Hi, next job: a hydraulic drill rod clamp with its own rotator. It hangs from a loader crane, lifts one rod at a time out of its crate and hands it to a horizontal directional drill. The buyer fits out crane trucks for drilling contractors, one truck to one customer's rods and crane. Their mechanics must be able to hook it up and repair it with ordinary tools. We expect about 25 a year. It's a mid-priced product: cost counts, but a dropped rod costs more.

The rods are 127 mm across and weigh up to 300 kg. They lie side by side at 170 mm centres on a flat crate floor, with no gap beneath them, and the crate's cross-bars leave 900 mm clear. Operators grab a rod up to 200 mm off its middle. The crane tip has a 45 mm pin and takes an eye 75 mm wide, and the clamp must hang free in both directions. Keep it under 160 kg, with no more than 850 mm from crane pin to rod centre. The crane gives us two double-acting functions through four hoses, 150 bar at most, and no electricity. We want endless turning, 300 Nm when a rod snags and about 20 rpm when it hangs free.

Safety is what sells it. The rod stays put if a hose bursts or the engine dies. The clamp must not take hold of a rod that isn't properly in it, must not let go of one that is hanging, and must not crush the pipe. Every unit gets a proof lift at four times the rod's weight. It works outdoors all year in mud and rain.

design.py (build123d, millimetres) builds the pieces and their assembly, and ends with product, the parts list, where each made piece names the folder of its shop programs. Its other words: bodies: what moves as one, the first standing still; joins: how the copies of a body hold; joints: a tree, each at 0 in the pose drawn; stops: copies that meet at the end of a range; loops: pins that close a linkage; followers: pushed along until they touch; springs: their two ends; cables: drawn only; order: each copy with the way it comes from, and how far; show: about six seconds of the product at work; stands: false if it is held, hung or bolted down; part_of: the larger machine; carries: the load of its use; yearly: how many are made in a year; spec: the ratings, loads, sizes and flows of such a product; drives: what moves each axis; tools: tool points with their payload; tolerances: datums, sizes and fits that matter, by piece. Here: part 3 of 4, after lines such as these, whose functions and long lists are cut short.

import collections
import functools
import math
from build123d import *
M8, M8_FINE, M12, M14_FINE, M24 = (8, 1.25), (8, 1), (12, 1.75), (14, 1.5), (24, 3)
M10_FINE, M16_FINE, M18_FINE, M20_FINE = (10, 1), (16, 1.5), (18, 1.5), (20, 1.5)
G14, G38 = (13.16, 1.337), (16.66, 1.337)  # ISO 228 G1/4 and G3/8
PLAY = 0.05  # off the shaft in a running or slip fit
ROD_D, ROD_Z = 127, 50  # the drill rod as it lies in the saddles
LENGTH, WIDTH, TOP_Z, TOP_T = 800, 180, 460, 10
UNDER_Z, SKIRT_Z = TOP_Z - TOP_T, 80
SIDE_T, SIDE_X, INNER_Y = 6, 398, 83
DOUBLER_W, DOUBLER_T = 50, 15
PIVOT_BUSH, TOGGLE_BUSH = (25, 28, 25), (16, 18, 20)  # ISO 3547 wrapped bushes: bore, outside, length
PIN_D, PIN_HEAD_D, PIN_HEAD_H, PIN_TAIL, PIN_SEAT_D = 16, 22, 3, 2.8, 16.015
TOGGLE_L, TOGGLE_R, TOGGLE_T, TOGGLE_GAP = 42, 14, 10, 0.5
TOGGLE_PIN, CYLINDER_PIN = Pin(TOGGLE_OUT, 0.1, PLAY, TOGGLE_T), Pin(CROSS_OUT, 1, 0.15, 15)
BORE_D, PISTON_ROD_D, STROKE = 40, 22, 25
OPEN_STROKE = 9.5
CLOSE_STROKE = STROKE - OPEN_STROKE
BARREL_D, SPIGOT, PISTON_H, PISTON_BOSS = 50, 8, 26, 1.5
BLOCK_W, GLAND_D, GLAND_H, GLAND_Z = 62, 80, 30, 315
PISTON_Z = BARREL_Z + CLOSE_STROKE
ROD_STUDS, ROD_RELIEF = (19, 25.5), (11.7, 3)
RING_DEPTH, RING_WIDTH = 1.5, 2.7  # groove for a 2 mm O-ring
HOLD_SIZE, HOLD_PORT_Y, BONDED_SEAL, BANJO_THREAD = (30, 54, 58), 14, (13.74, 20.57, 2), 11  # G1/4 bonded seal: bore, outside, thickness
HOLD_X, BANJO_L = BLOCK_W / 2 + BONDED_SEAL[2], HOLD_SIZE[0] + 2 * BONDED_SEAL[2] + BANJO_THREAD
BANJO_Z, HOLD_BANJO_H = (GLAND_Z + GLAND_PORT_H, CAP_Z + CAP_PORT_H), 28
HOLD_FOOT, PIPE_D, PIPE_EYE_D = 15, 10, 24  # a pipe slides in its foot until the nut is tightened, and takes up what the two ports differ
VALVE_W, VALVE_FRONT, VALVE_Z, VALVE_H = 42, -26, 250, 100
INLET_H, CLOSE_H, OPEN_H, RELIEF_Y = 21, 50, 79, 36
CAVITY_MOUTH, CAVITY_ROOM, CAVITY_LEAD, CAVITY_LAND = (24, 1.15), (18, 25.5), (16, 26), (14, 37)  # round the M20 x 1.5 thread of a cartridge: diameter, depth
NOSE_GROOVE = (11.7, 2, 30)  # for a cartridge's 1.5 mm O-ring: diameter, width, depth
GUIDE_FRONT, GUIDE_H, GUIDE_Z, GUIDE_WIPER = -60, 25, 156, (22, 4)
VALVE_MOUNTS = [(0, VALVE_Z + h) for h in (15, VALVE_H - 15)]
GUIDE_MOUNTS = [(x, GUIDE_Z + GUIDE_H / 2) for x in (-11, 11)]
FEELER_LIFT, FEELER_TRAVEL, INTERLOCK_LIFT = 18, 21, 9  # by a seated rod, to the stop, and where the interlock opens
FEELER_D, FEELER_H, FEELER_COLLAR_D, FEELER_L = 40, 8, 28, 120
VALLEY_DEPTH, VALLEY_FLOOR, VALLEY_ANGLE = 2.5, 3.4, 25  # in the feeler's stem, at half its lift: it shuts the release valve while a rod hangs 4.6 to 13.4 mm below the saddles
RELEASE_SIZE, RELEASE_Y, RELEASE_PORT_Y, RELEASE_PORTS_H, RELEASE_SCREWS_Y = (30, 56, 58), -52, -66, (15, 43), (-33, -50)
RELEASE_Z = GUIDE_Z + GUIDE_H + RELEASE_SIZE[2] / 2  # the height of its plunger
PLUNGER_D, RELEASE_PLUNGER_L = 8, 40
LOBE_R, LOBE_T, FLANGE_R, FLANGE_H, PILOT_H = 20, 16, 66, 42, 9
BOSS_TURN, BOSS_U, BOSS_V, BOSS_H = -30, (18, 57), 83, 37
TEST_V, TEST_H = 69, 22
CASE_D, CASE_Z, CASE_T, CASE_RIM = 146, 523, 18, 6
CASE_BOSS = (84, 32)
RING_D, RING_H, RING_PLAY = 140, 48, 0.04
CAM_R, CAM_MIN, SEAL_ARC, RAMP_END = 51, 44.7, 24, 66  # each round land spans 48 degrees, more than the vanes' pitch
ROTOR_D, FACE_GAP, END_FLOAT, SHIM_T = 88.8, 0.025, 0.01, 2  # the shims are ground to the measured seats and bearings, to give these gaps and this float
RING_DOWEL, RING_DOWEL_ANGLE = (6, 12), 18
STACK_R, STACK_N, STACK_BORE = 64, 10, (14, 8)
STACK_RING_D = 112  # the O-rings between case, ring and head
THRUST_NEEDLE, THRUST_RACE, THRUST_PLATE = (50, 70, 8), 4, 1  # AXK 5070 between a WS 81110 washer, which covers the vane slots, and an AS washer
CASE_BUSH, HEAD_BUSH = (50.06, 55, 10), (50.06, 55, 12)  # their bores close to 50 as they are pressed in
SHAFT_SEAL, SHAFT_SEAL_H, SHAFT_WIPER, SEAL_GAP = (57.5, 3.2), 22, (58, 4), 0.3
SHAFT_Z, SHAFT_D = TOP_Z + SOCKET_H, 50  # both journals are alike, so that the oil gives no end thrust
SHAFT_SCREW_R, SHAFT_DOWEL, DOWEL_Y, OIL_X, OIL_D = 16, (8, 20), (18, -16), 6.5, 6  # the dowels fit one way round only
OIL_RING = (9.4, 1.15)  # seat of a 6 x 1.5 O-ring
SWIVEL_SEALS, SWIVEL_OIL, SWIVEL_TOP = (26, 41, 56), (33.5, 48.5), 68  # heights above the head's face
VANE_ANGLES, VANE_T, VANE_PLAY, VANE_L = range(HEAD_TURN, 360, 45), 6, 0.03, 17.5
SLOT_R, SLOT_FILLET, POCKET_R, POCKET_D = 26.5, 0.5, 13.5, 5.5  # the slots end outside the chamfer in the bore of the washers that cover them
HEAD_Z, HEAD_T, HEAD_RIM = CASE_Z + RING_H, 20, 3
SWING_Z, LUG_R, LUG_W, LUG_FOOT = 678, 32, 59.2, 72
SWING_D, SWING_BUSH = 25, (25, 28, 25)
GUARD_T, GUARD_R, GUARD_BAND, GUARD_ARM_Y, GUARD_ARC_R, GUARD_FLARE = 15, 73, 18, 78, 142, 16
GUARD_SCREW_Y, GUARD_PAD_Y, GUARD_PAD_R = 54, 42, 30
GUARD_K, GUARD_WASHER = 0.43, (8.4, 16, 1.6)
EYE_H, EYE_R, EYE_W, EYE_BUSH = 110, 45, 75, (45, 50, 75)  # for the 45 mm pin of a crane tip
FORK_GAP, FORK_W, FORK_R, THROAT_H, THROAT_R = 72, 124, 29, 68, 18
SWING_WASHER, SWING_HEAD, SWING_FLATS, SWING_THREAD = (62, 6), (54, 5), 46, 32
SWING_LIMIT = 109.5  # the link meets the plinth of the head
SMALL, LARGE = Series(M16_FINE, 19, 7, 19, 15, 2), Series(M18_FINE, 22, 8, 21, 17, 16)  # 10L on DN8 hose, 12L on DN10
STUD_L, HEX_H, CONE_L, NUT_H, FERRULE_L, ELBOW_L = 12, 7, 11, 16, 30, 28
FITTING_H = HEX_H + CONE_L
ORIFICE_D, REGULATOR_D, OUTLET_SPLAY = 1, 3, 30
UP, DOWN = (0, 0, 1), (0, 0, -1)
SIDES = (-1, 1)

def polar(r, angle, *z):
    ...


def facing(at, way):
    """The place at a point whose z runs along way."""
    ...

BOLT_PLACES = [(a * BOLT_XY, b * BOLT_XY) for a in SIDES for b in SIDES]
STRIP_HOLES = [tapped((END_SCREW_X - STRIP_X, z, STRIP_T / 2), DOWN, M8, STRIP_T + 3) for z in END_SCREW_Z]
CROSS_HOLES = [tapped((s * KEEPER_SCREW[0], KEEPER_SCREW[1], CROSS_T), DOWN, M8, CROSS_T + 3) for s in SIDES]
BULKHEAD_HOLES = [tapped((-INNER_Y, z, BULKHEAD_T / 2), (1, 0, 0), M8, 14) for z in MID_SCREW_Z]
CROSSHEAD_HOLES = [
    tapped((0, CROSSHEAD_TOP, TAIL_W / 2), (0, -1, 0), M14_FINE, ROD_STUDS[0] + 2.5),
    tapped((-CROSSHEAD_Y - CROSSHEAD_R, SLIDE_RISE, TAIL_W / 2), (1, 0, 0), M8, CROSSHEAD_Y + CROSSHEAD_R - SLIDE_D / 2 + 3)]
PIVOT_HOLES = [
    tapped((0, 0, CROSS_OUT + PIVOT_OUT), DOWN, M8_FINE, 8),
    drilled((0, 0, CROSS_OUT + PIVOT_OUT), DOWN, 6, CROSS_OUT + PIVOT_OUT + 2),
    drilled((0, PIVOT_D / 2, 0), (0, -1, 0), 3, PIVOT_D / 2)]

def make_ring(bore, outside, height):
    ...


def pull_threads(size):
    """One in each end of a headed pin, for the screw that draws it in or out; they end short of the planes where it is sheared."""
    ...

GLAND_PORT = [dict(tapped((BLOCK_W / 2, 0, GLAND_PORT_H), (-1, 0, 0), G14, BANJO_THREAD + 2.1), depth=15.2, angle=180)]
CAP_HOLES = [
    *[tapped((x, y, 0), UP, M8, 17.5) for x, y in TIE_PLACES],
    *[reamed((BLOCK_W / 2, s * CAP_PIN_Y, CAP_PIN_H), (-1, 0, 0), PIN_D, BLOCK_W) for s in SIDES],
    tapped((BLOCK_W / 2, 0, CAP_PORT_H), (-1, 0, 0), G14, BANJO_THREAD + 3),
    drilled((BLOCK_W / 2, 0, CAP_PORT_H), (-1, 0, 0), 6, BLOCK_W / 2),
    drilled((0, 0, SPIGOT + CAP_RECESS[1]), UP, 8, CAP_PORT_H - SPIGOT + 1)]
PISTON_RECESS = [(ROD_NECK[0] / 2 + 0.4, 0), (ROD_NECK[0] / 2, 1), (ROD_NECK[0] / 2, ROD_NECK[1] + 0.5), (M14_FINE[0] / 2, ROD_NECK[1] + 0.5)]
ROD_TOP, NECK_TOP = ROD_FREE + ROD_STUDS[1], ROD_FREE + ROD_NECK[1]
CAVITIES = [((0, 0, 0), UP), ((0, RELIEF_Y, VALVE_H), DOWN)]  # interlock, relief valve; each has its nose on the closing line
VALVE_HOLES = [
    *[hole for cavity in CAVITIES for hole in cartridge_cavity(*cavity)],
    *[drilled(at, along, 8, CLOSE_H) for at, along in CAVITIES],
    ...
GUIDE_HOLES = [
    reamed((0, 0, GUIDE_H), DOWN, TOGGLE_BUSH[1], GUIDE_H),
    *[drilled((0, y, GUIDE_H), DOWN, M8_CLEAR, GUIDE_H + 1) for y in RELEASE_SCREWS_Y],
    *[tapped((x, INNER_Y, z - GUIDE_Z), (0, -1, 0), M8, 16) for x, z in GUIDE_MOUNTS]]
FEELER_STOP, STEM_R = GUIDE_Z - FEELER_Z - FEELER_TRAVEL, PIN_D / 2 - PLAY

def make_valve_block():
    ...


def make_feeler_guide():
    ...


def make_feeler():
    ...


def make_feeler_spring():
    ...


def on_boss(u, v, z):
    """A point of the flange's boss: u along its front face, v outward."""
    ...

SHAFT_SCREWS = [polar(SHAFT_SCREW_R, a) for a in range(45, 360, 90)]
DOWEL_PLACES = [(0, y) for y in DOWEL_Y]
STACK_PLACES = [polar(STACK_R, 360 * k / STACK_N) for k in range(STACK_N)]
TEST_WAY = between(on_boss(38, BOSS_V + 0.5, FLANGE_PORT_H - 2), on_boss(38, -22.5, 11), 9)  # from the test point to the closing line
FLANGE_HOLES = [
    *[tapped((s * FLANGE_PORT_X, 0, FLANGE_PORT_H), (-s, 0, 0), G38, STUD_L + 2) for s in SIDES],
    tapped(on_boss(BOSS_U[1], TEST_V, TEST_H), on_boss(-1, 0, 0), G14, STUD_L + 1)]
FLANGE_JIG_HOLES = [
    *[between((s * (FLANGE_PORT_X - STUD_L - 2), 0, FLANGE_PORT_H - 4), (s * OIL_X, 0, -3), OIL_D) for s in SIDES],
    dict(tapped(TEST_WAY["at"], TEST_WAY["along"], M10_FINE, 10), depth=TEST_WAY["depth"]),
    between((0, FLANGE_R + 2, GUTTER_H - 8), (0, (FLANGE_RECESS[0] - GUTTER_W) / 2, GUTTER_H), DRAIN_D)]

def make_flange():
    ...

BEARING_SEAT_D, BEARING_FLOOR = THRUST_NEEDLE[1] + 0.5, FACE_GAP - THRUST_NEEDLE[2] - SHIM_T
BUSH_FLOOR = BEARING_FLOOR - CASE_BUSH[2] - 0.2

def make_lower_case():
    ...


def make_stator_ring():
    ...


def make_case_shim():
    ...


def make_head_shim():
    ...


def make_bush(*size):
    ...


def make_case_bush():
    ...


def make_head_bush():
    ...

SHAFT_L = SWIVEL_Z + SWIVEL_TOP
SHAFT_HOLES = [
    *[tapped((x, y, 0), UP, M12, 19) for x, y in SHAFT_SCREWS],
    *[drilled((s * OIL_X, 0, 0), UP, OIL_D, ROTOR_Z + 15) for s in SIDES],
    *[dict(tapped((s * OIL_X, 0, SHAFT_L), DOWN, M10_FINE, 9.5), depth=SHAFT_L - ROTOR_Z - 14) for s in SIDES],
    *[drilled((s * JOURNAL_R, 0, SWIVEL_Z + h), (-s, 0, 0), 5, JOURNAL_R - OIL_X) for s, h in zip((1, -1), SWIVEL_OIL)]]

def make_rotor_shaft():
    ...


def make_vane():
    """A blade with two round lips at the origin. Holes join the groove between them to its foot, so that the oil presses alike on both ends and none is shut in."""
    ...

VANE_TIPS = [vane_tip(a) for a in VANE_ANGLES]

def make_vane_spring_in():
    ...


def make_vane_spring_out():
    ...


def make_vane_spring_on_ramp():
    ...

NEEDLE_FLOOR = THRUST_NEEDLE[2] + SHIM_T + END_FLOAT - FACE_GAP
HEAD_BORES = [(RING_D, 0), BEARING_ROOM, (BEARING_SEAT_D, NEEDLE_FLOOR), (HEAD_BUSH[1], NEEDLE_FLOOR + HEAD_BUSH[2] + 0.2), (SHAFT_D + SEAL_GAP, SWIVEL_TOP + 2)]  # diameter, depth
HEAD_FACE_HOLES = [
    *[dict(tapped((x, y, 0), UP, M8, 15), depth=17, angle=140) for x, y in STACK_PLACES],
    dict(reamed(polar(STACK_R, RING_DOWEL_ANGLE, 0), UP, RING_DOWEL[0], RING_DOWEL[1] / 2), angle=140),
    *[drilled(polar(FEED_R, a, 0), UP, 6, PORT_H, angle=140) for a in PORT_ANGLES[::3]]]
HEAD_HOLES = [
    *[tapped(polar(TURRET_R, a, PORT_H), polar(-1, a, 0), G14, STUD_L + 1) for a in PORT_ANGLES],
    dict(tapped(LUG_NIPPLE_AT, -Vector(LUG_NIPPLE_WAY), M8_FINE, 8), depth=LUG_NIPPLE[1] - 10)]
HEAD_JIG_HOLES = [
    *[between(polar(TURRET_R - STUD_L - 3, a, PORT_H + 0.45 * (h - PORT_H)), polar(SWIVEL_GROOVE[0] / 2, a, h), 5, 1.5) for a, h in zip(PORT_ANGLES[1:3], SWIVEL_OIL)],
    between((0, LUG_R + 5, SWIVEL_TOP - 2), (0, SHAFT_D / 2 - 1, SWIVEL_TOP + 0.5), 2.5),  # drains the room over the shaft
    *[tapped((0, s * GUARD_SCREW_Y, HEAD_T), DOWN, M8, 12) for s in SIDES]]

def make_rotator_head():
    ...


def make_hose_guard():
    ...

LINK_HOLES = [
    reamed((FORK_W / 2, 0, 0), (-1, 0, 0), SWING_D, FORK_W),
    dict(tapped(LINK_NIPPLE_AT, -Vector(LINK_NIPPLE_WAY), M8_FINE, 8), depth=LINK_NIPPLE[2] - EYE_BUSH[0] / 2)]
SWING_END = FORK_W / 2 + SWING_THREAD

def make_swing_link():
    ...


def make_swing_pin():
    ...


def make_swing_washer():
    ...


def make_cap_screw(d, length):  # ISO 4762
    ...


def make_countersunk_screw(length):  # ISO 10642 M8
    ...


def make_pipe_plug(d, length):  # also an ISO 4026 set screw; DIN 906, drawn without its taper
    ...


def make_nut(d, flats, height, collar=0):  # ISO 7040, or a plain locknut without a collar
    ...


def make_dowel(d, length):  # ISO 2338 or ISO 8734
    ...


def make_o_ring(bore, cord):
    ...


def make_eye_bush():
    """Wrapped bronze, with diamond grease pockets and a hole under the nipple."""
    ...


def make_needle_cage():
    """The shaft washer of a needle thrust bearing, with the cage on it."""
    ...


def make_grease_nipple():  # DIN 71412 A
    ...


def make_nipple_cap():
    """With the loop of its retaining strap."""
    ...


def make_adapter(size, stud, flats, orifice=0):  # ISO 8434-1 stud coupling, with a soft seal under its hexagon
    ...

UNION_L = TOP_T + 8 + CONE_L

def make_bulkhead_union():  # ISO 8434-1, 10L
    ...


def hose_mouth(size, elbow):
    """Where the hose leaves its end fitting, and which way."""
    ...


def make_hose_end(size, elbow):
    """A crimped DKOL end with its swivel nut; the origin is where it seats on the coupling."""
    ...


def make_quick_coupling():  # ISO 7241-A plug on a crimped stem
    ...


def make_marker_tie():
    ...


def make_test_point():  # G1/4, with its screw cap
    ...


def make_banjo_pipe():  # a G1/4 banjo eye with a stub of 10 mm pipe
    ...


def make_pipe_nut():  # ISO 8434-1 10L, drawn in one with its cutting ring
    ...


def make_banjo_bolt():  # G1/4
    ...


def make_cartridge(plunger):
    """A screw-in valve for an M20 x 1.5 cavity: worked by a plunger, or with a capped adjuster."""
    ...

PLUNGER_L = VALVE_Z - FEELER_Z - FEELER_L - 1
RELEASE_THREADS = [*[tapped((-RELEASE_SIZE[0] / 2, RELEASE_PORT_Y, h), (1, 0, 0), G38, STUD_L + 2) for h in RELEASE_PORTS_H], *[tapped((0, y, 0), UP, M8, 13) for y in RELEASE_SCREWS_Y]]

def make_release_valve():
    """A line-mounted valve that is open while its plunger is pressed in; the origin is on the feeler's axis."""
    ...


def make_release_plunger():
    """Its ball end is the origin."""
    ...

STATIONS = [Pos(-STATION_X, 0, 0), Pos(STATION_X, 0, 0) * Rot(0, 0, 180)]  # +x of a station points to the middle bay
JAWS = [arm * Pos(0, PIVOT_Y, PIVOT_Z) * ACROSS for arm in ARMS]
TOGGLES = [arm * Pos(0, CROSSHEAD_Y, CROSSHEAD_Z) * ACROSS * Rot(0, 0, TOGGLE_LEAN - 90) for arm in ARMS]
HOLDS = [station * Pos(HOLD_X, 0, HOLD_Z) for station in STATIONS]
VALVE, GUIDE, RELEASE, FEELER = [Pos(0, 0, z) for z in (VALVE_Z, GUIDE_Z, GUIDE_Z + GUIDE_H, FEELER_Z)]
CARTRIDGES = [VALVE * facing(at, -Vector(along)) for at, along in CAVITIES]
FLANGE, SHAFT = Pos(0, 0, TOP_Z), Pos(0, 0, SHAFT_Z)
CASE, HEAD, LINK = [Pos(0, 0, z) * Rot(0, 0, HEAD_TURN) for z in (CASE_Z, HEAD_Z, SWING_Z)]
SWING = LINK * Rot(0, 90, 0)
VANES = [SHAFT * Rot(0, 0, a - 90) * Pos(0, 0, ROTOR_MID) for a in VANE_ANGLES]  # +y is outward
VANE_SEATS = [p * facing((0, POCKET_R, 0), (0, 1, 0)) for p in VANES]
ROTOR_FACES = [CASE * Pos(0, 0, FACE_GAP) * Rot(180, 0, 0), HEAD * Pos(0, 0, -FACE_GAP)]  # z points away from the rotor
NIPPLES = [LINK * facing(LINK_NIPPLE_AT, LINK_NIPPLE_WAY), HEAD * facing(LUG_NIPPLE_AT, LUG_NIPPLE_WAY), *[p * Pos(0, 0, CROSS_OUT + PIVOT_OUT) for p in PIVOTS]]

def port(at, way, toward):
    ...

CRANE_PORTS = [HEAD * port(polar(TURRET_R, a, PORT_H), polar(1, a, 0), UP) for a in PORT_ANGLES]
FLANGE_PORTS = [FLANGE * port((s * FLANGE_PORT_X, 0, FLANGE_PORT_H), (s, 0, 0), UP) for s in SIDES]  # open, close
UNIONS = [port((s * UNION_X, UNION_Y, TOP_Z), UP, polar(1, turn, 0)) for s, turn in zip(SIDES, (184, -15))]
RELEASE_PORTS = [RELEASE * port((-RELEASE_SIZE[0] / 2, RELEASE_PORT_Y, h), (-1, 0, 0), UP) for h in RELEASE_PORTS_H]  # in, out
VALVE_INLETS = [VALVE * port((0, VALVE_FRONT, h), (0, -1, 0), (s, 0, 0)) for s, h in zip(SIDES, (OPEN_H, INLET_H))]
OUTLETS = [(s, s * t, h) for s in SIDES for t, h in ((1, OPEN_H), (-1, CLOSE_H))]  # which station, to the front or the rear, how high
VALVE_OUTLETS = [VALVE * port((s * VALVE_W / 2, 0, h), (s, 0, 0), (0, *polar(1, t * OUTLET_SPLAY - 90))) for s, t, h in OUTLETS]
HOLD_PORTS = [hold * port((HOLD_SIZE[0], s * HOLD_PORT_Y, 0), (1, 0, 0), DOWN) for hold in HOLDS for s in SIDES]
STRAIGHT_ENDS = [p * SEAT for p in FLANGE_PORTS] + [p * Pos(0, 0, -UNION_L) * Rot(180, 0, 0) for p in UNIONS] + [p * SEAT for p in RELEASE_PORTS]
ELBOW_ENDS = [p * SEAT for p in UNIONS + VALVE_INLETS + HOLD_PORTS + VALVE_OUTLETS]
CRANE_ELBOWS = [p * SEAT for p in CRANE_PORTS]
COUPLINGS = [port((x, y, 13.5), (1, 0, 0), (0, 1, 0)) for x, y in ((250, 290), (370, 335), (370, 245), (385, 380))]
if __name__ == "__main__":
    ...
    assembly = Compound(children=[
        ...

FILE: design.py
        *[p * Pos(HOLD_X + HOLD_SIZE[0] / 2, 0, BANJO_Z[0]) * make_banjo_pipe() for p in STATIONS],  # Banjo pipe
        *[p * Pos(HOLD_SIZE[0] / 2, 0, -HOLD_FOOT - CONE_L) * Rot(180, 0, 0) * make_pipe_nut() for p in HOLDS],  # Pipe nut
        *[p * facing((x, 0, z), (1, 0, 0)) * make_ring(*BONDED_SEAL) for p in STATIONS for x in (BLOCK_W / 2, HOLD_X + HOLD_SIZE[0]) for z in BANJO_Z],  # Banjo washer
        *[p * facing((HOLD_X + HOLD_SIZE[0] + BONDED_SEAL[2], 0, z), (1, 0, 0)) * make_banjo_bolt() for p in STATIONS for z in BANJO_Z],  # Banjo bolt
        VALVE * make_valve_block(),  # Valve block-1
        CARTRIDGES[0] * make_cartridge(True),  # Interlock valve-1
        FEELER * Pos(0, 0, FEELER_L) * make_dowel(PLUNGER_D - PLAY, PLUNGER_L),  # Interlock plunger-1
        CARTRIDGES[1] * make_cartridge(False),  # Relief valve-1
        *[p * Pos(0, 0, -CAVITY_MOUTH[1] / 2) * make_o_ring(20.5, 1.5) for p in CARTRIDGES],  # Cartridge O-ring
        *[p * Pos(0, 0, -NOSE_GROOVE[2] - NOSE_GROOVE[1] / 2) * make_o_ring(11.5, 1.5) for p in CARTRIDGES],  # Nose O-ring
        VALVE * facing((0, VALVE_FRONT, CLOSE_H), (0, -1, 0)) * make_pipe_plug(10, 8),  # Block plug-1
        GUIDE * make_feeler_guide(),  # Feeler guide-1
        GUIDE * Pos(0, 0, GUIDE_H - TOGGLE_BUSH[2]) * make_bush(*TOGGLE_BUSH),  # Feeler bush-1
        GUIDE * make_ring(PIN_D - 1.1, GUIDE_WIPER[0] + 0.3, GUIDE_WIPER[1]),  # Feeler wiper-1
        FEELER * make_feeler(),  # Feeler-1
        FEELER * Pos(0, 0, FEELER_H) * make_feeler_spring(),  # Feeler spring-1
        RELEASE * make_release_valve(),  # Release valve-1
        facing((0, -STEM_R, RELEASE_Z), (0, -1, 0)) * make_release_plunger(),  # Release plunger-1
        *[facing((0, y, GUIDE_Z), DOWN) * make_cap_screw(8, 35) for y in RELEASE_SCREWS_Y],  # Release screw
        *[facing((x, INNER_Y + SIDE_T, z), (0, 1, 0)) * make_countersunk_screw(20) for x, z in VALVE_MOUNTS + GUIDE_MOUNTS],  # Mounting screw
        *[HEAD * Pos(0, s * GUARD_SCREW_Y, HEAD_T + GUARD_T) * make_ring(*GUARD_WASHER) for s in SIDES],  # Guard washer
        *[HEAD * Pos(0, s * GUARD_SCREW_Y, HEAD_T + GUARD_T + GUARD_WASHER[2]) * make_cap_screw(8, 25) for s in SIDES],  # Guard screw
        FLANGE * make_flange(),  # Flange-1
        *[facing((x, y, UNDER_Z - DOUBLER_T), DOWN) * make_cap_screw(16, 70) for x, y in BOLT_PLACES],  # Flange bolt
        *[FLANGE * Pos(x, y, LOBE_T) * make_ring(17, 30, 3) for x, y in BOLT_PLACES],  # Flange washer
        *[FLANGE * Pos(x, y, LOBE_T + 3) * make_nut(16, 24, 14.8, 4.8) for x, y in BOLT_PLACES],  # Flange nut
        FLANGE * facing(on_boss(BOSS_U[1], TEST_V, TEST_H), on_boss(1, 0, 0)) * make_test_point(),  # Test point-1
        FLANGE * facing(TEST_WAY["at"], -Vector(TEST_WAY["along"])) * Pos(0, 0, -0.5) * make_pipe_plug(10, 8),  # Sealing plug-1
        *[FLANGE * facing((x, y, -PILOT_H), DOWN) * make_cap_screw(12, 35) for x, y in SHAFT_SCREWS],  # Shaft screw
        *[SHAFT * Pos(x, y, -SHAFT_DOWEL[1] / 2) * make_dowel(*SHAFT_DOWEL) for x, y in DOWEL_PLACES],  # Shaft dowel
        *[SHAFT * Pos(s * OIL_X, 0, -OIL_RING[1] / 2) * make_o_ring(6, 1.5) for s in SIDES],  # Port O-ring
        SHAFT * make_rotor_shaft(),  # Rotor shaft-1
        *[SHAFT * Pos(s * OIL_X, 0, SHAFT_L) * make_pipe_plug(10, 8) for s in SIDES],  # Shaft plug
        *[HEAD * Pos(0, 0, h - 1.15) * make_ring(SHAFT_D - 1.1, SHAFT_SEAL[0], 2.3) for h in SWIVEL_SEALS],  # Swivel seal
        *[p * Pos(0, tip, 0) * Rot(0, 90, 0) * make_vane() for p, tip in zip(VANES, VANE_TIPS)],  # Vane
        *[p * make_vane_spring_in() for p in VANE_SEATS[::4]],  # Vane spring in
        *[p * make_vane_spring_out() for p in VANE_SEATS[2::4]],  # Vane spring out
        *[p * make_vane_spring_on_ramp() for p in VANE_SEATS[1::2]],  # Vane spring on ramp
        CASE * make_lower_case(),  # Lower case-1
        CASE * Pos(0, 0, -CASE_BOSS[1]) * make_ring(SHAFT_D - 1.1, SHAFT_WIPER[0] + 0.3, SHAFT_WIPER[1]),  # Shaft wiper-1
        CASE * Pos(0, 0, -SHAFT_SEAL_H - SHAFT_SEAL[1] + 0.45) * make_ring(SHAFT_D - 1.1, SHAFT_SEAL[0], 2.3),  # Shaft seal-1
        CASE * Pos(0, 0, BUSH_FLOOR) * make_case_bush(),  # Case bush-1
        CASE * Pos(0, 0, BEARING_FLOOR) * make_case_shim(),  # Case shim-1
        CASE * make_stator_ring(),  # Stator ring-1
        *[CASE * Pos(0, 0, z) * make_o_ring(STACK_RING_D + 1, 2) for z in (RING_DEPTH / 2, RING_H - RING_DEPTH / 2)],  # Stack O-ring
        HEAD * Pos(*polar(STACK_R, RING_DOWEL_ANGLE, -RING_DOWEL[1] / 2)) * make_dowel(*RING_DOWEL),  # Ring dowel-1
        *[CASE * facing((x, y, STACK_BORE[1] - CASE_T), DOWN) * make_cap_screw(8, 70) for x, y in STACK_PLACES],  # Stack screw
        HEAD * make_rotator_head(),  # Rotator head-1
        *[p * make_needle_cage() for p in ROTOR_FACES],  # Needle bearing cage
        *[p * Pos(0, 0, THRUST_NEEDLE[2] - THRUST_PLATE + play) * make_ring(THRUST_NEEDLE[0] + 0.2, THRUST_NEEDLE[1], THRUST_PLATE) for p, play in zip(ROTOR_FACES, (0, END_FLOAT))],  # Needle bearing washer
        HEAD * Pos(0, 0, NEEDLE_FLOOR - SHIM_T) * make_head_shim(),  # Head shim-1
        HEAD * Pos(0, 0, HEAD_BORES[3][1] - HEAD_BUSH[2]) * make_head_bush(),  # Head bush-1
        HEAD * Pos(0, 0, HEAD_T) * make_hose_guard(),  # Hose guard-1
        *[SWING * Pos(0, 0, z) * make_bush(*SWING_BUSH) for z in (-LUG_W / 2, LUG_W / 2 - SWING_BUSH[2])],  # Swing bush
        LINK * make_swing_link(),  # Swing link-1
        LINK * Pos(0, EYE_W / 2, EYE_H) * Rot(90, 0, 0) * make_eye_bush(),  # Eye bush-1
        SWING * Rot(0, 0, 90) * make_swing_pin(),  # Swing pin-1
        *[SWING * Pos(0, 0, z) * make_swing_washer() for z in (-FORK_GAP / 2, FORK_GAP / 2 - SWING_WASHER[1])],  # Swing washer
        SWING * Pos(0, 0, FORK_W / 2) * Rot(0, 0, 15) * make_nut(24, 36, 21.5, 7.2),  # Swing nut-1
        *[p * make_grease_nipple() for p in NIPPLES],  # Grease nipple
        *[p * make_nipple_cap() for p in NIPPLES[:2]],  # Nipple cap
        *[p * make_adapter(LARGE, G14, 19, REGULATOR_D) for p in CRANE_PORTS[::3]],  # Flow regulator
        CRANE_PORTS[1] * make_adapter(LARGE, G14, 19, ORIFICE_D),  # Restrictor-1
        CRANE_PORTS[2] * make_adapter(LARGE, G14, 19),  # Crane adapter-1
        *[p * make_hose_end(LARGE, True) for p in CRANE_ELBOWS],  # Crane elbow
        *[p * port(*hose_mouth(LARGE, True), (0, -1, -1)) * Pos(0, 0, -4.5) * make_marker_tie() for p in CRANE_ELBOWS[::3]],  # Yellow tie
        *[p * port(*hose_mouth(LARGE, True), (0, -1, -1)) * Pos(0, 0, -4.5) * make_marker_tie() for p in CRANE_ELBOWS[1:3]],  # Red tie
        *[p * make_quick_coupling() for p in COUPLINGS],  # Quick coupling
        *[p * make_adapter(SMALL, G38, 22) for p in FLANGE_PORTS + VALVE_OUTLETS + VALVE_INLETS + HOLD_PORTS + RELEASE_PORTS],  # Adapter
        *[p * make_bulkhead_union() for p in UNIONS],  # Bulkhead union
        *[p * Pos(0, 0, -TOP_T - 6) * make_nut(16, 22, 6) for p in UNIONS],  # Union nut
        *[p * make_hose_end(SMALL, False) for p in STRAIGHT_ENDS],  # Straight end
        *[p * make_hose_end(SMALL, True) for p in ELBOW_ENDS],  # Elbow end
    ])


# ================================================================ the product
def copies(name, *numbers):
    """copies("Pin", 4) is Pin-1 to Pin-4; copies("Pin", 3, 4) is Pin-3 to Pin-4."""
    first, last = numbers if len(numbers) == 2 else (1, *numbers)
    return [f"{name}-{k}" for k in range(first, last + 1)]


def nth(name, k, each=1):
    """The copies that belong to the k-th station or jaw."""
    return copies(name, (k - 1) * each + 1, k * each)


def spot(place, point=(0, 0, 0)):
    return [round(v, 3) for v in (place * Pos(*point)).position]


def heading(place, way=UP):
    return [round(v, 4) for v in (place * Pos(*way)).position - place.position]


def thread(size, start, end, male=True):
    return {"male": male, "d": size[0], "pitch": size[1], "from": list(start), "to": list(end)}


def along_z(size, z0, z1, male=True):
    return thread(size, (0, 0, z0), (0, 0, z1), male)


def threads_of(holes):
    return [thread((h["tap"], h["pitch"]), h["at"], Vector(h["at"]) + Vector(h["along"]) * h["tap_depth"], False) for h in holes if "tap" in h]


def made(name, material, finish, holes=(), threads=()):
    return {name: {"folder": name.lower().replace(" ", "_"), "material": material, "finish": finish, "threads": [*threads_of(holes), *threads]}}


def bought(name, finish, material, grams, *threads):
    return {"bought": name, "finish": finish, "material": material, "grams": grams, "threads": list(threads)}


def o_ring(size):
    return {"bought": f"ORING {size}", "material": "rubber NBR"}


def put(names, way, travel):
    return {"put": [names] if isinstance(names, str) else names, "from": list(way), "travel": travel}


def put_each(names, places, travel, way=UP):
    return [put(name, heading(place, way), travel) for name, place in zip(names, places)]


S355, CRMO, IRON = "structural steel S355", "alloy steel 42CrMo4", "ductile iron"
WHITE, BLACK, ZINC = "white paint", "#17181c paint", "zinc steel"
BRONZE, URETHANE = ("bronze", "phosphor bronze"), ("#1d5f86 plastic", "TPU")
NEEDLE_BEARING = "needle thrust bearing AXK 5070 with WS 81110 and AS 5070 washers"
INTERLOCK = f"plunger-operated 2/2 poppet valve cartridge, shut for the first {INTERLOCK_LIFT} mm of its stroke, free return, 210 bar 30 l/min"
RELEASE_GUARD = "plunger-operated 2/2 poppet valve G3/8, normally shut, free return, 250 bar 30 l/min"

PIECES = {
    **made("Top plate", S355, WHITE), **made("Rear plate", S355, WHITE), **made("Front plate", S355, WHITE), **made("End plate", S355, WHITE),
    **made("Cross plate", S355, WHITE, CROSS_HOLES), **made("Bulkhead", S355, WHITE, BULKHEAD_HOLES), **made("Doubler", S355, WHITE), **made("Brace", S355, WHITE),
    **made("Screw strip", S355, WHITE, STRIP_HOLES), **made("Rating plate", "aluminium 5052-H32", "aluminium"),
    **made("Jaw", CRMO, WHITE), **made("Thrust washer", "phosphor bronze", "bronze"), **made("Pivot pin", CRMO, "steel", PIVOT_HOLES),
    **made("Keeper", S355, ZINC), **made("Toggle link", S355, ZINC), **made("Toggle pin", CRMO, ZINC, pull_threads(TOGGLE_PIN)), **made("Crosshead", "steel C45", ZINC, CROSSHEAD_HOLES),
    **made("Guide pin", CRMO, ZINC), **made("Slide block", "phosphor bronze", "bronze"),
    **made("Piston rod", "steel C45", "chrome", threads=[along_z(M14_FINE, -ROD_RELIEF[1], -ROD_STUDS[0]), along_z(M14_FINE, NECK_TOP + ROD_RELIEF[1], ROD_TOP)]),
    **made("Piston", IRON, "steel", threads=[along_z(M14_FINE, PISTON_H, PISTON_RECESS[-1][1], False)]),

    **made("Gland", IRON, BLACK, GLAND_PORT), **made("Barrel", S355, BLACK), **made("Cylinder cap", S355, BLACK, CAP_HOLES), **made("Cylinder pin", CRMO, ZINC, pull_threads(CYLINDER_PIN)),
    **made("Valve block", "steel C45", ZINC, VALVE_HOLES), **made("Feeler guide", S355, ZINC, GUIDE_HOLES), **made("Feeler", "stainless steel 420", "stainless steel"),
    **made("Feeler spring", "stainless steel 304", "stainless steel"),
    **made("Flange", IRON, BLACK, FLANGE_HOLES + FLANGE_JIG_HOLES), **made("Rotor shaft", "case-hardening steel 16MnCr5", "steel", SHAFT_HOLES), **made("Vane", "tool steel O1", "steel"),
    **made("Vane spring in", "spring steel", "steel"), **made("Vane spring out", "spring steel", "steel"), **made("Vane spring on ramp", "spring steel", "steel"),
    **made("Case bush", "phosphor bronze", "bronze"), **made("Head bush", "phosphor bronze", "bronze"), **made("Case shim", "steel C45", "steel"), **made("Head shim", "steel C45", "steel"),
    **made("Lower case", IRON, BLACK), **made("Stator ring", "wear steel 450 HB", BLACK), **made("Rotator head", IRON, BLACK, HEAD_FACE_HOLES + HEAD_HOLES + HEAD_JIG_HOLES), **made("Hose guard", S355, BLACK),
    **made("Swing link", "cast steel", BLACK, LINK_HOLES), **made("Swing pin", CRMO, ZINC, threads=[along_z(M24, SWING_END, FORK_W / 2)]), **made("Swing washer", S355, ZINC),
    # Zinc screws are of class 8.8, black ones of 12.9; all without a locknut, and the plugs, go in with threadlocker.
    **{name: {"bought": size, "finish": ZINC} for name, size in {
        "Front screw": "ISO10642 M8x16", "Keeper screw": "ISO4762 M8x25", "Mounting screw": "ISO10642 M8x20", "Release screw": "ISO4762 M8x35",
        "Guard screw": "ISO4762 M8x25", "Guard washer": "ISO7089 M8",
        "Flange bolt": "ISO4762 M16x70", "Flange washer": "ISO7089 M16", "Flange nut": "ISO7040 M16", "Swing nut": "ISO7040 M24"}.items()},
    "Set screw": {"bought": "ISO4026 M8x16"}, "Tie screw": {"bought": "ISO4762 M8x80"}, "Shaft screw": {"bought": "ISO4762 M12x35"}, "Stack screw": {"bought": "ISO4762 M8x70"},
    "Ring dowel": {"bought": "ISO2338 6x12"}, "Shaft dowel": bought("hardened dowel pin ISO 8734 8x20", "steel", "bearing steel 100Cr6", 8),
    **{name: bought("hexagon socket pipe plug DIN 906 M10x1", "blackened steel", "steel", 4, along_z(M10_FINE, 0, -8)) for name in ("Shaft plug", "Sealing plug", "Block plug")},
    "Circlip": {**bought("circlip DIN 471 16x1", "blackened steel", "spring steel", 1), "flexible": True},
    "Piston O-ring": o_ring("13.5x1.5"), "Barrel O-ring": o_ring("47x2"), "Port O-ring": o_ring("6x1.5"), "Stack O-ring": o_ring("113x2"),
    "Cartridge O-ring": o_ring("20.5x1.5"), "Nose O-ring": o_ring("11.5x1.5"),
    "Feeler wiper": bought("wiper seal 16x22x4", *URETHANE, 1), "Feeler bush": bought("wrapped bronze bush 16x18x20, graphite filled", *BRONZE, 9),
    "Piston seal": bought("piston seal 40x29x4.2, ISO 7425-1", *URETHANE, 2), "Rod seal": bought("rod seal 22x28x5", *URETHANE, 1), "Rod wiper": bought("wiper seal 22x30x4", *URETHANE, 2),
    "Swivel seal": bought("rotary seal 50x57.5x3.2", *URETHANE, 2), "Shaft seal": bought("rotary seal 50x57.5x3.2", *URETHANE, 2), "Shaft wiper": bought("wiper seal 50x58x4", *URETHANE, 4),
    "Pivot bush": bought("wrapped bronze bush 25x28x25", *BRONZE, 27), "Swing bush": bought("wrapped bronze bush 25x28x25", *BRONZE, 27),
    "Toggle bush": bought("wrapped bronze bush 16x18x20, graphite filled", *BRONZE, 9), "Eye bush": bought("wrapped bronze bush 45x50x75 with grease pockets", *BRONZE, 235),
    # The cage of each thrust bearing is drawn in one with the washer that lies on the rotor
    "Needle bearing cage": bought(NEEDLE_BEARING, "steel", "bearing steel 100Cr6", 80), "Needle bearing washer": bought(NEEDLE_BEARING, "steel", "bearing steel 100Cr6", 14),
    "Grease nipple": bought("grease nipple DIN 71412 A M8x1", ZINC, "steel", 4, along_z(M8_FINE, 0, -5.5)), "Nipple cap": bought("grease nipple cap", "#e0301e plastic", "TPE", 1),
    "Holding valve": bought("pilot-operated check valve G3/8 for banjo mounting, 350 bar", ZINC, "steel", 560,
                            thread(M16_FINE, (HOLD_SIZE[0] / 2, 0, -HOLD_FOOT), (HOLD_SIZE[0] / 2, 0, -HOLD_FOOT - CONE_L)),
                            *[thread(G38, (HOLD_SIZE[0], s * HOLD_PORT_Y, 0), (HOLD_SIZE[0] - STUD_L - 2, s * HOLD_PORT_Y, 0), False) for s in SIDES]),
    "Banjo pipe": bought("banjo eye G1/4 with a 10 mm pipe stub", ZINC, "steel", 80),
    "Pipe nut": bought("union nut 10L with cutting ring, ISO 8434-1", ZINC, "steel", 20, along_z(M16_FINE, -NUT_H / 2, 0, False)),
    "Release valve": bought(RELEASE_GUARD, ZINC, "steel", 660, *threads_of(RELEASE_THREADS)), "Release plunger": bought(RELEASE_GUARD, "chrome", "steel", 15),
    "Banjo bolt": bought("hexagon head banjo bolt G1/4", ZINC, "steel", 50, along_z(G14, -30, -BANJO_L)),
    "Banjo washer": bought("bonded washer G1/4, self-centring", ZINC, "steel", 2),  # its rubber lip is not drawn
    "Interlock valve": bought(INTERLOCK, ZINC, "steel", 75, along_z(M20_FINE, 0, -9)), "Interlock plunger": bought(INTERLOCK, "chrome", "steel", 9),
    "Relief valve": bought("relief valve cartridge M20x1.5, set to 90 bar", ZINC, "steel", 130, along_z(M20_FINE, 0, -9)),
    "Test point": bought("pressure test coupling G1/4 with cap", BLACK, "steel", 75, along_z(G14, 0, -STUD_L)),
    **{name: bought(f"stud coupling 12L G1/4{extra}, ISO 8434-1", ZINC, "steel", 40, along_z(G14, 0, -STUD_L), along_z(M18_FINE, HEX_H, FITTING_H))
       for name, extra in (("Crane adapter", ""), ("Restrictor", " with a 1 mm orifice"), ("Flow regulator", " with a pressure-compensated flow regulator, 5 l/min, free return"))},
    "Adapter": bought("stud coupling 10L G3/8, ISO 8434-1", ZINC, "steel", 48, along_z(G38, 0, -STUD_L), along_z(M16_FINE, HEX_H, FITTING_H)),
    "Bulkhead union": bought("bulkhead union 10L, ISO 8434-1", ZINC, "steel", 70, along_z(M16_FINE, 0, -UNION_L), along_z(M16_FINE, HEX_H, FITTING_H)),
    "Union nut": bought("bulkhead locknut M16x1.5, ISO 8434-1", ZINC, "steel", 10, along_z(M16_FINE, 0, 6, False)),
    "Crane elbow": bought("hose end DKOL 90 degrees 12L DN10 with swivel nut", ZINC, "steel", 110, along_z(M18_FINE, -NUT_H / 2, 0, False)),
    "Elbow end": bought("hose end DKOL 90 degrees 10L DN8 with swivel nut", ZINC, "steel", 85, along_z(M16_FINE, -NUT_H / 2, 0, False)),
    "Straight end": bought("hose end DKOL 10L DN8 with swivel nut", ZINC, "steel", 70, along_z(M16_FINE, -NUT_H / 2, 0, False)),
    "Quick coupling": bought("quick coupling plug ISO 7241-A 12.5 on a hose stem", ZINC, "steel", 200),
    "Yellow tie": bought("cable tie, hose marker", "#e8d21c plastic", "PA6", 1), "Red tie": bought("cable tie, hose marker", "#d8301e plastic", "PA6", 1),
}

TABBED = [*copies("Bulkhead", 2), *copies("Cross plate", 4), *copies("End plate", 2)]
FRAME = ["Top plate-1", "Rear plate-1", *TABBED, *copies("Doubler", 2), *copies("Screw strip", 2)]
VANE_NUMBERS = range(1, len(VANES) + 1)
TIES = [*copies("Yellow tie", 2), *copies("Red tie", 2)]
SPRING_COPIES = [f"Vane spring {name}" for k in (1, 2) for name in (f"in-{k}", f"on ramp-{2 * k - 1}", f"out-{k}", f"on ramp-{2 * k}")]
HEAD_FITTINGS = ["Flow regulator-1", "Restrictor-1", "Crane adapter-1", "Flow regulator-2"]
STATION_NAMES, JAW_NAMES = ("left", "right"), ("left rear", "left front", "right front", "right rear")
BODIES = {
    "crane": copies("Quick coupling", 4),
    "link": ["Swing link-1", "Eye bush-1", "Swing pin-1", *copies("Swing washer", 2), "Swing nut-1", "Grease nipple-1", "Nipple cap-1"],
    "housing": ["Rotator head-1", "Stator ring-1", "Lower case-1", "Hose guard-1", "Shaft wiper-1", "Shaft seal-1", "Case bush-1", "Head bush-1", *copies("Swivel seal", 3),
                "Case shim-1", "Head shim-1", "Ring dowel-1", "Grease nipple-2", "Nipple cap-2", *copies("Stack screw", STACK_N), *HEAD_FITTINGS, *copies("Crane elbow", 4),
                *[c for name in ("Needle bearing washer", "Stack O-ring", "Swing bush", "Guard washer", "Guard screw", "Yellow tie", "Red tie") for c in copies(name, 2)]],
    "box": [*FRAME, *SPRING_COPIES, *copies("Grease nipple", 3, 6), *copies("Circlip", 9, 12), *[c for count, names in {
        1: ("Front plate", "Rating plate", "Valve block", "Interlock valve", "Relief valve", "Block plug", "Release valve", "Feeler guide", "Feeler bush", "Feeler wiper",
            "Feeler spring", "Flange", "Test point", "Sealing plug", "Rotor shaft"),
        2: ("Brace", "Keeper", "Gland", "Rod seal", "Rod wiper", "Barrel", "Cylinder cap", "Holding valve", "Banjo pipe", "Pipe nut", "Release screw", "Shaft dowel", "Port O-ring", "Shaft plug",
            "Needle bearing cage", "Bulkhead union", "Union nut", "Cartridge O-ring", "Nose O-ring"),
        4: ("Pivot pin", "Keeper screw", "Barrel O-ring", "Cylinder pin", "Banjo bolt", "Mounting screw", "Flange bolt", "Flange washer", "Flange nut", "Shaft screw"),
        6: ("Straight end",), 8: ("Tie screw", "Banjo washer"), 10: ("Front screw",), 12: ("Elbow end",), 14: ("Adapter",)}.items() for name in names for c in copies(name, count)]],
    "feeler": ["Feeler-1", "Circlip-13"],
    "plunger": ["Interlock plunger-1"],
    "release plunger": ["Release plunger-1"],
    **{f"vane {k}": [f"Vane-{k}"] for k in VANE_NUMBERS},
    **{f"{name} rod": [*[f"{piece}-{k}" for piece in ("Piston rod", "Piston", "Piston seal", "Piston O-ring", "Crosshead", "Guide pin", "Set screw")], *nth("Toggle bush", k, 4)[::2],
                       *nth("Slide block", k, 2), *copies("Circlip", 12 + 2 * k, 13 + 2 * k)] for k, name in enumerate(STATION_NAMES, 1)},
    **{f"{name} jaw": [f"Jaw-{k}", *nth("Pivot bush", k, 2), *nth("Thrust washer", k, 2), f"Toggle bush-{2 * k}"] for k, name in enumerate(JAW_NAMES, 1)},
    **{f"{name} toggle": [c for piece in ("Toggle link", "Toggle pin", "Circlip") for c in nth(piece, k, 2)] for k, name in enumerate(JAW_NAMES, 1)},
}

JOINS = [
    *[[c, "Top plate-1", "weld"] for c in FRAME[1:]],  # MAG fillet welds
    *[[c, "Rear plate-1", "weld"] for c in TABBED],
    *[[f"Brace-{k}", c, "weld"] for k in (1, 2) for c in nth("Cross plate", k, 2)],
    *[[f"Screw strip-{k}", f"End plate-{k}", "weld"] for k in (1, 2)],
    ["Rating plate-1", "Top plate-1", "glue"],
    *[[c, f"Jaw-{k}", "press"] for k in range(1, 5) for c in (*nth("Pivot bush", k, 2), f"Toggle bush-{2 * k}")],
    *[[c, f"Crosshead-{k}", "press"] for k in (1, 2) for c in nth("Toggle bush", k, 4)[::2]],
    *[[c, f"Toggle link-{2 * k - 1}", "press"] for k in range(1, 5) for c in nth("Toggle pin", k, 2)],
    *[[c, f"Cross plate-{2 * k}", "press"] for k in (1, 2) for c in nth("Cylinder pin", k, 2)],
    *[[f"Rod wiper-{k}", f"Gland-{k}", "press"] for k in (1, 2)],
    *[[c, "Feeler guide-1", "press"] for c in ("Feeler bush-1", "Feeler wiper-1")],
    *[[clip, pin, "snap"] for clip, pin in zip(copies("Circlip", 17), [*copies("Toggle pin", 8), *copies("Cylinder pin", 4), "Feeler-1", *sorted(2 * copies("Guide pin", 2))])],
    *[[c, "Rotator head-1", "press"] for c in ("Head bush-1", *copies("Swing bush", 2))],
    *[[c, "Lower case-1", "press"] for c in ("Case bush-1", "Shaft wiper-1")],
    *[[f"{piece}-{k}", f"Piston rod-{k}", "glue"] for k in (1, 2) for piece in ("Piston", "Crosshead")],  # screwed against the shoulders, with threadlocker
    ["Eye bush-1", "Swing link-1", "press"],
    *[[c, seat, "press"] for c, seat in (("Ring dowel-1", "Stator ring-1"), ("Shaft dowel-1", "Flange-1"), ("Shaft dowel-2", "Flange-1"))],
    *[[tie, f"Crane elbow-{k}", "tie"] for tie, k in zip(TIES, (1, 4, 2, 3))],
    *[[f"Nipple cap-{k}", f"Grease nipple-{k}", "snap"] for k in (1, 2)],
]

JOINTS = [
    # Link and clamp hang plumb by their weight; the crane's tip carries the pin and ends its range
    {"name": "crane pin", "type": "hinge", "on": "crane", "moves": "link", "at": spot(LINK, (0, 0, EYE_H)), "axis": heading(LINK, (0, 1, 0)), "range": [-60, 60], "hosted": True, "holds_by": "load"},
    {"name": "swing", "type": "hinge", "on": "link", "moves": "housing", "at": spot(LINK), "axis": heading(SWING), "range": [-SWING_LIMIT, SWING_LIMIT], "holds_by": "load"},
    {"name": "rotator", "type": "hinge", "on": "housing", "moves": "box", "at": spot(CASE), "axis": UP},
    *[{"name": name, "type": "slide", "on": "box", "moves": name, "at": spot(FEELER, (0, 0, z)), "axis": UP, "range": [0, FEELER_TRAVEL]} for name, z in (("feeler", 0), ("plunger", FEELER_L))],
    {"name": "release plunger", "type": "slide", "on": "box", "moves": "release plunger", "at": [0, -STEM_R, RELEASE_Z], "axis": (0, 1, 0), "range": [0, VALLEY_DEPTH]},
    *[{"name": f"vane {k}", "type": "slide", "on": "box", "moves": f"vane {k}", "at": spot(p, (0, tip, 0)), "axis": heading(p, (0, 1, 0)), "range": [min(VANE_TIPS) - tip, max(VANE_TIPS) - tip]}
      for k, p, tip in zip(VANE_NUMBERS, VANES, VANE_TIPS)],
    *[{"name": f"{name} grip", "type": "slide", "on": "box", "moves": f"{name} rod", "at": spot(p, (0, 0, PISTON_Z)), "axis": DOWN, "range": [-OPEN_STROKE, CLOSE_STROKE]} for name, p in zip(STATION_NAMES, STATIONS)],
    # Jaws and toggles have no range of their own: they turn as far as the piston takes them, 11 degrees a jaw
    *[{"name": f"{name} jaw", "type": "hinge", "on": "box", "moves": f"{name} jaw", "at": spot(p), "axis": heading(p)} for name, p in zip(JAW_NAMES, JAWS)],
    *[{"name": f"{name} toggle", "type": "hinge", "on": f"{name.split()[0]} rod", "moves": f"{name} toggle", "at": spot(p), "axis": heading(p)} for name, p in zip(JAW_NAMES, TOGGLES)],
]
STOPS = [
    *[{"joint": "swing", "at": s * SWING_LIMIT, "between": ["Swing link-1", "Rotator head-1"]} for s in SIDES],
    {"joint": "feeler", "at": 0, "between": ["Circlip-13", "Feeler guide-1"]}, {"joint": "feeler", "at": FEELER_TRAVEL, "between": ["Feeler-1", "Feeler guide-1"]},
    *[{"joint": f"{name} grip", "at": at, "between": [f"Piston-{k}", f"{end}-{k}"]} for k, name in enumerate(STATION_NAMES, 1) for at, end in ((-OPEN_STROKE, "Cylinder cap"), (CLOSE_STROKE, "Gland"))],
]

PAYLOAD, SUPPLY_BAR, GRIP_BAR = 300, 150, 90
GRIP_FORCE = round(math.pi * BORE_D**2 / 4 * GRIP_BAR / 10, -2)  # N
SWEPT = 2 * RING_H * math.pi * (CAM_R**2 - CAM_MIN**2)  # mm3 a turn
MOTOR_TORQUE = round(0.8 * SUPPLY_BAR / 10 * SWEPT / math.tau / 1000, -1)  # N m, after friction and leakage


def hose_end(body, place, elbow, leaving=True, size=SMALL):
    mouth, way = hose_mouth(size, elbow)
    return [body, spot(place, mouth), [v if leaving else -v for v in heading(place, way)]]


def hose(size, start, points, end, body="box"):
    """From one end fitting through free points to the other; at each point it runs from its neighbour to its neighbour."""
    line = [Vector(*p) for p in (start[1], *points, end[1])]
    ways = [((b - a).normalized() + (c - b).normalized()).normalized() for a, b, c in zip(line, line[1:], line[2:])]
    return {"d": size.hose, "finish": "black rubber", "through": [start, *[[body, list(p), [round(v, 3) for v in w]] for p, w in zip(points, ways)], end]}


CRANE_ARCHES = [
    [(-64, -35, 804), (-12, 80, 790), (78, 215, 606), (112, 280, 254), (145, 288, 70)],
    [(-77, -4, 781), (-12, 103, 800), (134, 220, 677), (245, 305, 343), (278, 328, 85)],
    [(-74, 43, 757), (35, 149, 687), (166, 230, 547), (238, 262, 260), (272, 250, 75)],
    [(-76, 76, 758), (21, 165, 762), (167, 275, 607), (259, 345, 260), (290, 372, 75)]]
OUTER_LOOPS = [[(-225, 39, 474), (-335, 74, 489), (-379, -1, 508)], [(226, 39, 479), (332, 62, 488), (379, -23, 511)]]


RELEASE_LOOP = [(-127, -71, 277)]


def outlet_loop(s, t, h):
    """From the valve block down, round and up to a holding valve."""
    return [(s * x, t * y, VALVE_Z + h - drop) for x, y, drop in ((100, 44, 103), (158, 32, 94))]


# Oil supply, all from the crane: 150 bar at most, through a valve with shock reliefs. There are no electrics.
#   turn left, turn right: crane hoses 1 and 4 > flow regulators > head > notches and galleries of the ring > vane motor, 182 cm3 a turn, 5 l/min at most
#   close: crane hose 2 > restrictor > lower swivel groove > shaft > right loop > valve block > holding valves > caps
#   open: crane hose 3 > upper swivel groove > shaft > left loop > release valve > valve block > holding valves, which it unlocks > glands
#   All closing oil passes the interlock, which a rod opens only when it is well inside the jaws; they then draw it into the saddles, and the relief valve sets the grip at 90 bar.
#   A rod that has sagged onto the release guard still holds the interlock open, and can be gripped again. Empty jaws are shut over a block that lifts the feeler.
#   The release valve is open with the rod seated or gone. A hanging rod sags as the jaws ease, shuts it, and stays held; only a rod that is set down can be let go.
#   The crane's stop button cuts the flow; the holding valves keep the jaws shut.
#   The hoses are compact ones, which bend to a radius of 50 mm (DN8) and 65 mm (DN10).
HOSES = [
    *[hose(LARGE, hose_end("housing", p, True, size=LARGE), arch, ["crane", spot(c), heading(c)], "crane") for p, arch, c in zip(CRANE_ELBOWS, CRANE_ARCHES, COUPLINGS)],
    *[hose(SMALL, hose_end("box", a, False), loop, hose_end("box", b, True, False)) for a, loop, b in zip(STRAIGHT_ENDS, OUTER_LOOPS, ELBOW_ENDS)],
    hose(SMALL, hose_end("box", STRAIGHT_ENDS[2], False), [], hose_end("box", STRAIGHT_ENDS[4], False, False)),
    *[hose(SMALL, hose_end("box", a, False), loop, hose_end("box", b, True, False)) for a, loop, b in zip(STRAIGHT_ENDS[5:2:-2], (RELEASE_LOOP, []), ELBOW_ENDS[2:])],
    *[hose(SMALL, hose_end("box", a, True), outlet_loop(*outlet), hose_end("box", b, True, False)) for a, outlet, b in zip(ELBOW_ENDS[8:], OUTLETS, ELBOW_ENDS[4:])],
]


FRONT, REAR, LEFT = (0, -1, 0), (0, 1, 0), (-1, 0, 0)


def station_steps(k):
    """Cylinder, toggles and jaws are built on the bench as one unit, which slides in between its cross plates."""
    place, one = STATIONS[k - 1], lambda name: f"{name}-{k}"
    inward, outward = heading(place, (1, 0, 0)), heading(place, (-1, 0, 0))
    cylinder = [
        {"group": one("gland"), "steps": [{"put": [one("Gland")]}, put(one("Rod seal"), DOWN, 20), put(one("Rod wiper"), DOWN, 10)]},
        {"group": one("piston"), "steps": [{"put": [one("Piston rod")]}, put(one("Piston O-ring"), UP, 30), put(one("Piston"), UP, 35), put(one("Piston seal"), UP, 20)]},
        {"group": one("barrel"), "steps": [{"put": [one("Barrel")]}, put(f"Barrel O-ring-{2 * k - 1}", DOWN, 15), put(f"Barrel O-ring-{2 * k}", UP, 15)]},
        {"group": one("crosshead"), "steps": [{"put": [one("Crosshead")]}, put(nth("Toggle bush", k, 4)[::2], inward, 30)]},
        *[{"group": f"jaw-{j}", "steps": [{"put": [f"Jaw-{j}"]}, put(f"Pivot bush-{2 * j - 1}", heading(JAWS[j - 1], DOWN), 35), put([f"Pivot bush-{2 * j}", f"Toggle bush-{2 * j}"], heading(JAWS[j - 1]), 45),
                                           put(f"Thrust washer-{2 * j - 1}", heading(JAWS[j - 1], DOWN), 10), put(f"Thrust washer-{2 * j}", heading(JAWS[j - 1]), 10)]}
          for j in (2 * k - 1, 2 * k)]]
    unit = [{"put": ["@" + one("gland")]}, put("@" + one("barrel"), UP, 20), put("@" + one("piston"), UP, 140), put("@" + one("crosshead"), DOWN, 30),
            put(one("Cylinder cap"), UP, 20), put(nth("Tie screw", k, 4), DOWN, 100)]
    for j in (2 * k - 1, 2 * k):
        near, far = heading(TOGGLES[j - 1]), heading(TOGGLES[j - 1], DOWN)
        cylinder.append({"group": f"pin link-{j}", "steps": [{"put": [f"Toggle link-{2 * j - 1}"]}, put(nth("Toggle pin", j, 2), far, 60)]})  # both pins are pressed in with the link flat on the anvil
        unit += [put(f"@pin link-{j}", far, 60), put(f"@jaw-{j}", near, 70), put(f"Toggle link-{2 * j}", near, 30), put(nth("Circlip", j, 2), near, 10)]
    inner, outer = 2 * k - (k == 1), 2 * k - (k == 2)  # the guide pin's ends
    return [
        *cylinder, {"group": one("unit"), "steps": unit}, put("@" + one("unit"), DOWN, 400),
        put(nth("Cylinder pin", k, 2), outward, 175), put(copies("Circlip", 7 + 2 * k, 8 + 2 * k), inward, 10),
        put(nth("Pivot pin", k, 2), outward, 175), put(one("Keeper"), UP, 20), put(nth("Keeper screw", k, 2), outward, 85), put(copies("Grease nipple", 2 * k + 1, 2 * k + 2), outward, 60),
        put(one("Guide pin"), outward, 175), put(f"Slide block-{inner}", inward, 30), put(f"Circlip-{13 + inner}", inward, 10), put(f"Slide block-{outer}", outward, 30),
        put(f"Circlip-{13 + outer}", outward, 10), put(one("Set screw"), FRONT, 30),
        {"group": one("holding valve"), "steps": [{"put": [one("Holding valve")]}, put(one("Pipe nut"), DOWN, 15), put(one("Banjo pipe"), DOWN, 25)]},  # the nut is tightened last
        put(nth("Banjo washer", k, 4)[:2], inward, 40), put("@" + one("holding valve"), inward, 35),
        put(nth("Banjo washer", k, 4)[2:], inward, 10), put(nth("Banjo bolt", k, 2), inward, 55),
        put(copies("Adapter", 7 + 2 * k, 8 + 2 * k), inward, 20), put(copies("Elbow end", 3 + 2 * k, 4 + 2 * k), inward, 15)]


CARTRIDGE_NAMES = (["Interlock valve-1", "Interlock plunger-1"], ["Relief valve-1"])
# Each hose is fitted whole, with its crimped ends; only the ends are listed
ORDER = [
    {"put": ["Top plate-1"]}, put("Rear plate-1", DOWN, 20), *[put(c, FRONT, 180) for c in TABBED], put(copies("Brace", 2), FRONT, 20), put(copies("Doubler", 2), DOWN, 400), put(copies("Screw strip", 2), FRONT, 20),
    put(copies("Bulkhead union", 2), UP, 40), put(copies("Union nut", 2), DOWN, 30), *station_steps(1), *station_steps(2),
    *[{"group": f"cartridge-{k}", "steps": [{"put": names}, put(f"Cartridge O-ring-{k}", along, 40), put(f"Nose O-ring-{k}", along, 10)]} for k, (names, (_, along)) in enumerate(zip(CARTRIDGE_NAMES, CAVITIES), 1)],
    {"group": "valves", "steps": [{"put": ["Valve block-1"]}, *put_each(copies("@cartridge", len(CARTRIDGES)), CARTRIDGES, 45), put("Block plug-1", FRONT, 15), put(copies("Adapter", 7, 8), FRONT, 20)]},
    put("@valves", FRONT, 180), put(copies("Mounting screw", 2), REAR, 25),
    {"group": "guide", "steps": [{"put": ["Feeler guide-1"]}, put("Feeler bush-1", UP, 25), put("Feeler wiper-1", DOWN, 10)]},
    {"group": "feeler", "steps": [
        {"put": ["Feeler-1"]}, put("Feeler spring-1", UP, 120), put("@guide", UP, 65), put("Circlip-13", UP, 40),
        put(["Release valve-1", "Release plunger-1"], FRONT, 45), put(copies("Release screw", 2), DOWN, 40), put(copies("Adapter", 13, 14), LEFT, 20)]},
    put("@feeler", FRONT, 180), put(copies("Mounting screw", 3, 4), REAR, 25),
    *put_each(copies("Adapter", 3, 6), VALVE_OUTLETS, 30),
    *put_each(copies("Elbow end", 9, 12)[::-1], VALVE_OUTLETS[::-1], 60), put(copies("Straight end", 3, 4), DOWN, 15), put(copies("Straight end", 5, 6), LEFT, 15), put(copies("Elbow end", 3, 4), FRONT, 15),
    {"group": "shaft", "steps": [
        {"put": ["Rotor shaft-1"]}, put(copies("Shaft plug", 2), UP, 15), put("Needle bearing cage-1", DOWN, 60), put("Needle bearing cage-2", UP, 75),
        *put_each(SPRING_COPIES, VANE_SEATS, 35), *put_each(copies("Vane", len(VANES)), VANE_SEATS, 25)]},
    {"group": "head", "steps": [
        {"put": ["Rotator head-1"]}, *[put(c, DOWN, 65) for c in copies("Swivel seal", 3)[::-1]], put("Head bush-1", DOWN, 30), put("Head shim-1", DOWN, 20), put("Needle bearing washer-2", DOWN, 20),
        put("Swing bush-1", heading(SWING, DOWN), 35), put("Swing bush-2", heading(SWING), 35)]},
    {"group": "ring", "steps": [{"put": ["Stator ring-1"]}, put("Stack O-ring-1", DOWN, 10), put("Stack O-ring-2", UP, 10), put("Ring dowel-1", UP, 15)]},
    {"group": "flange", "steps": [{"put": ["Flange-1"]}, put(copies("Shaft dowel", 2), UP, 20), put(copies("Port O-ring", 2), UP, 10)]},
    {"group": "rotator", "steps": [
        {"put": ["Lower case-1"]}, put("Shaft seal-1", DOWN, 20), put("Shaft wiper-1", DOWN, 10), put("Case bush-1", UP, 40), put("Case shim-1", UP, 30),
        put("Needle bearing washer-1", UP, 30), put("@ring", UP, 15),
        put("@shaft", UP, 110),  # a band holds the sprung vanes in until they enter the ring
        put("@head", UP, 80),
        put(copies("Stack screw", STACK_N), DOWN, 80), put("@flange", DOWN, 40), put(copies("Shaft screw", 4), DOWN, 45),
        put("Sealing plug-1", [-v for v in TEST_WAY["along"]], 15), put("Test point-1", on_boss(1, 0, 0), 15), *put_each(copies("Adapter", 2), FLANGE_PORTS, 20),
        put("Hose guard-1", UP, 130), put(copies("Guard washer", 2), UP, 10), put(copies("Guard screw", 2), UP, 35), *put_each(HEAD_FITTINGS, CRANE_PORTS, 20),
        *put_each(["Grease nipple-2", "Nipple cap-2"], NIPPLES[1:2] * 2, 15)]},
    put("@rotator", UP, 20), put(copies("Flange bolt", 4), DOWN, 80),
    *[{"put": copies(name, 4)[k::2], "path": [[0, 0, 32], [0, s * 90, 0]]} for name in ("Flange washer", "Flange nut") for k, s in enumerate(SIDES)],
    {"group": "link", "steps": [{"put": ["Swing link-1"]}, put("Eye bush-1", heading(LINK, FRONT), 85), *put_each(["Grease nipple-1", "Nipple cap-1"], NIPPLES[:1] * 2, 15)]},
    put("@link", UP, 80), put(copies("Swing washer", 2), heading(LINK, FRONT), 70), put("Swing pin-1", heading(SWING, DOWN), 170), put("Swing nut-1", heading(SWING), 40),  # only run up to the leg
    *put_each(copies("Straight end", 2), STRAIGHT_ENDS, 15), put(copies("Elbow end", 2), UP, 15),
    *[{"put": [name], "path": [heading(p, (0, 0, NUT_H / 2 + 0.3)), [0, 0, 60]]} for name, p in zip(copies("Crane elbow", 4), CRANE_ELBOWS)],
    put(TIES, UP, 10), put(copies("Quick coupling", 4), UP, 30),
    put("Front plate-1", FRONT, 30), put(copies("Front screw", 10), FRONT, 25), put("Rating plate-1", UP, 10),
]

product = {
    "name": "Drill rod clamp with rotator",
    "yearly": 25,
    "part_of": "loader crane",
    "stands": False,
    "pieces": PIECES, "bodies": BODIES, "joins": JOINS, "joints": JOINTS, "stops": STOPS,
    "loops": [{"between": [f"{name} toggle", f"{name} jaw"], "at": spot(p, (TOGGLE_L, 0, 0)), "axis": heading(p)} for name, p in zip(JAW_NAMES, TOGGLES)],
    "followers": [{"joint": f"vane {k}", "between": [f"Vane-{k}", "Stator ring-1"], "toward": 1} for k in VANE_NUMBERS]
    + [{"joint": "plunger", "between": ["Interlock plunger-1", "Feeler-1"], "toward": -1}, {"joint": "release plunger", "between": ["Release plunger-1", "Feeler-1"], "toward": 1}],
    "springs": [
        {"copy": "Feeler spring-1", "from": ["feeler", spot(FEELER, (0, 0, FEELER_H))], "to": ["box", spot(GUIDE)]},
        *[{"copy": c, "from": ["box", spot(p, (0, POCKET_R, 0))], "to": [f"vane {k}", spot(p, (0, tip - VANE_L, 0))]} for k, c, p, tip in zip(VANE_NUMBERS, SPRING_COPIES, VANES, VANE_TIPS)]],
    "drives": [
        {"joint": "rotator", "by": ["Stator ring-1", "Rotor shaft-1"], "rated": MOTOR_TORQUE, "peak": MOTOR_TORQUE, "speed": 120},
        *[{"joint": f"{name} grip", "by": [f"Barrel-{k}", f"Piston-{k}"], "rated": GRIP_FORCE, "peak": GRIP_FORCE, "speed": 30, "brake": True}  # the brake is the holding valve
          for k, name in enumerate(STATION_NAMES, 1)]],
    "tools": [{"on": "Bulkhead-1", "at": [0, 0, ROD_Z], "payload_kg": PAYLOAD}],  # the rod's middle, in the bulkheads' notch; it hangs on the four jaws, which press it into the frame's saddles
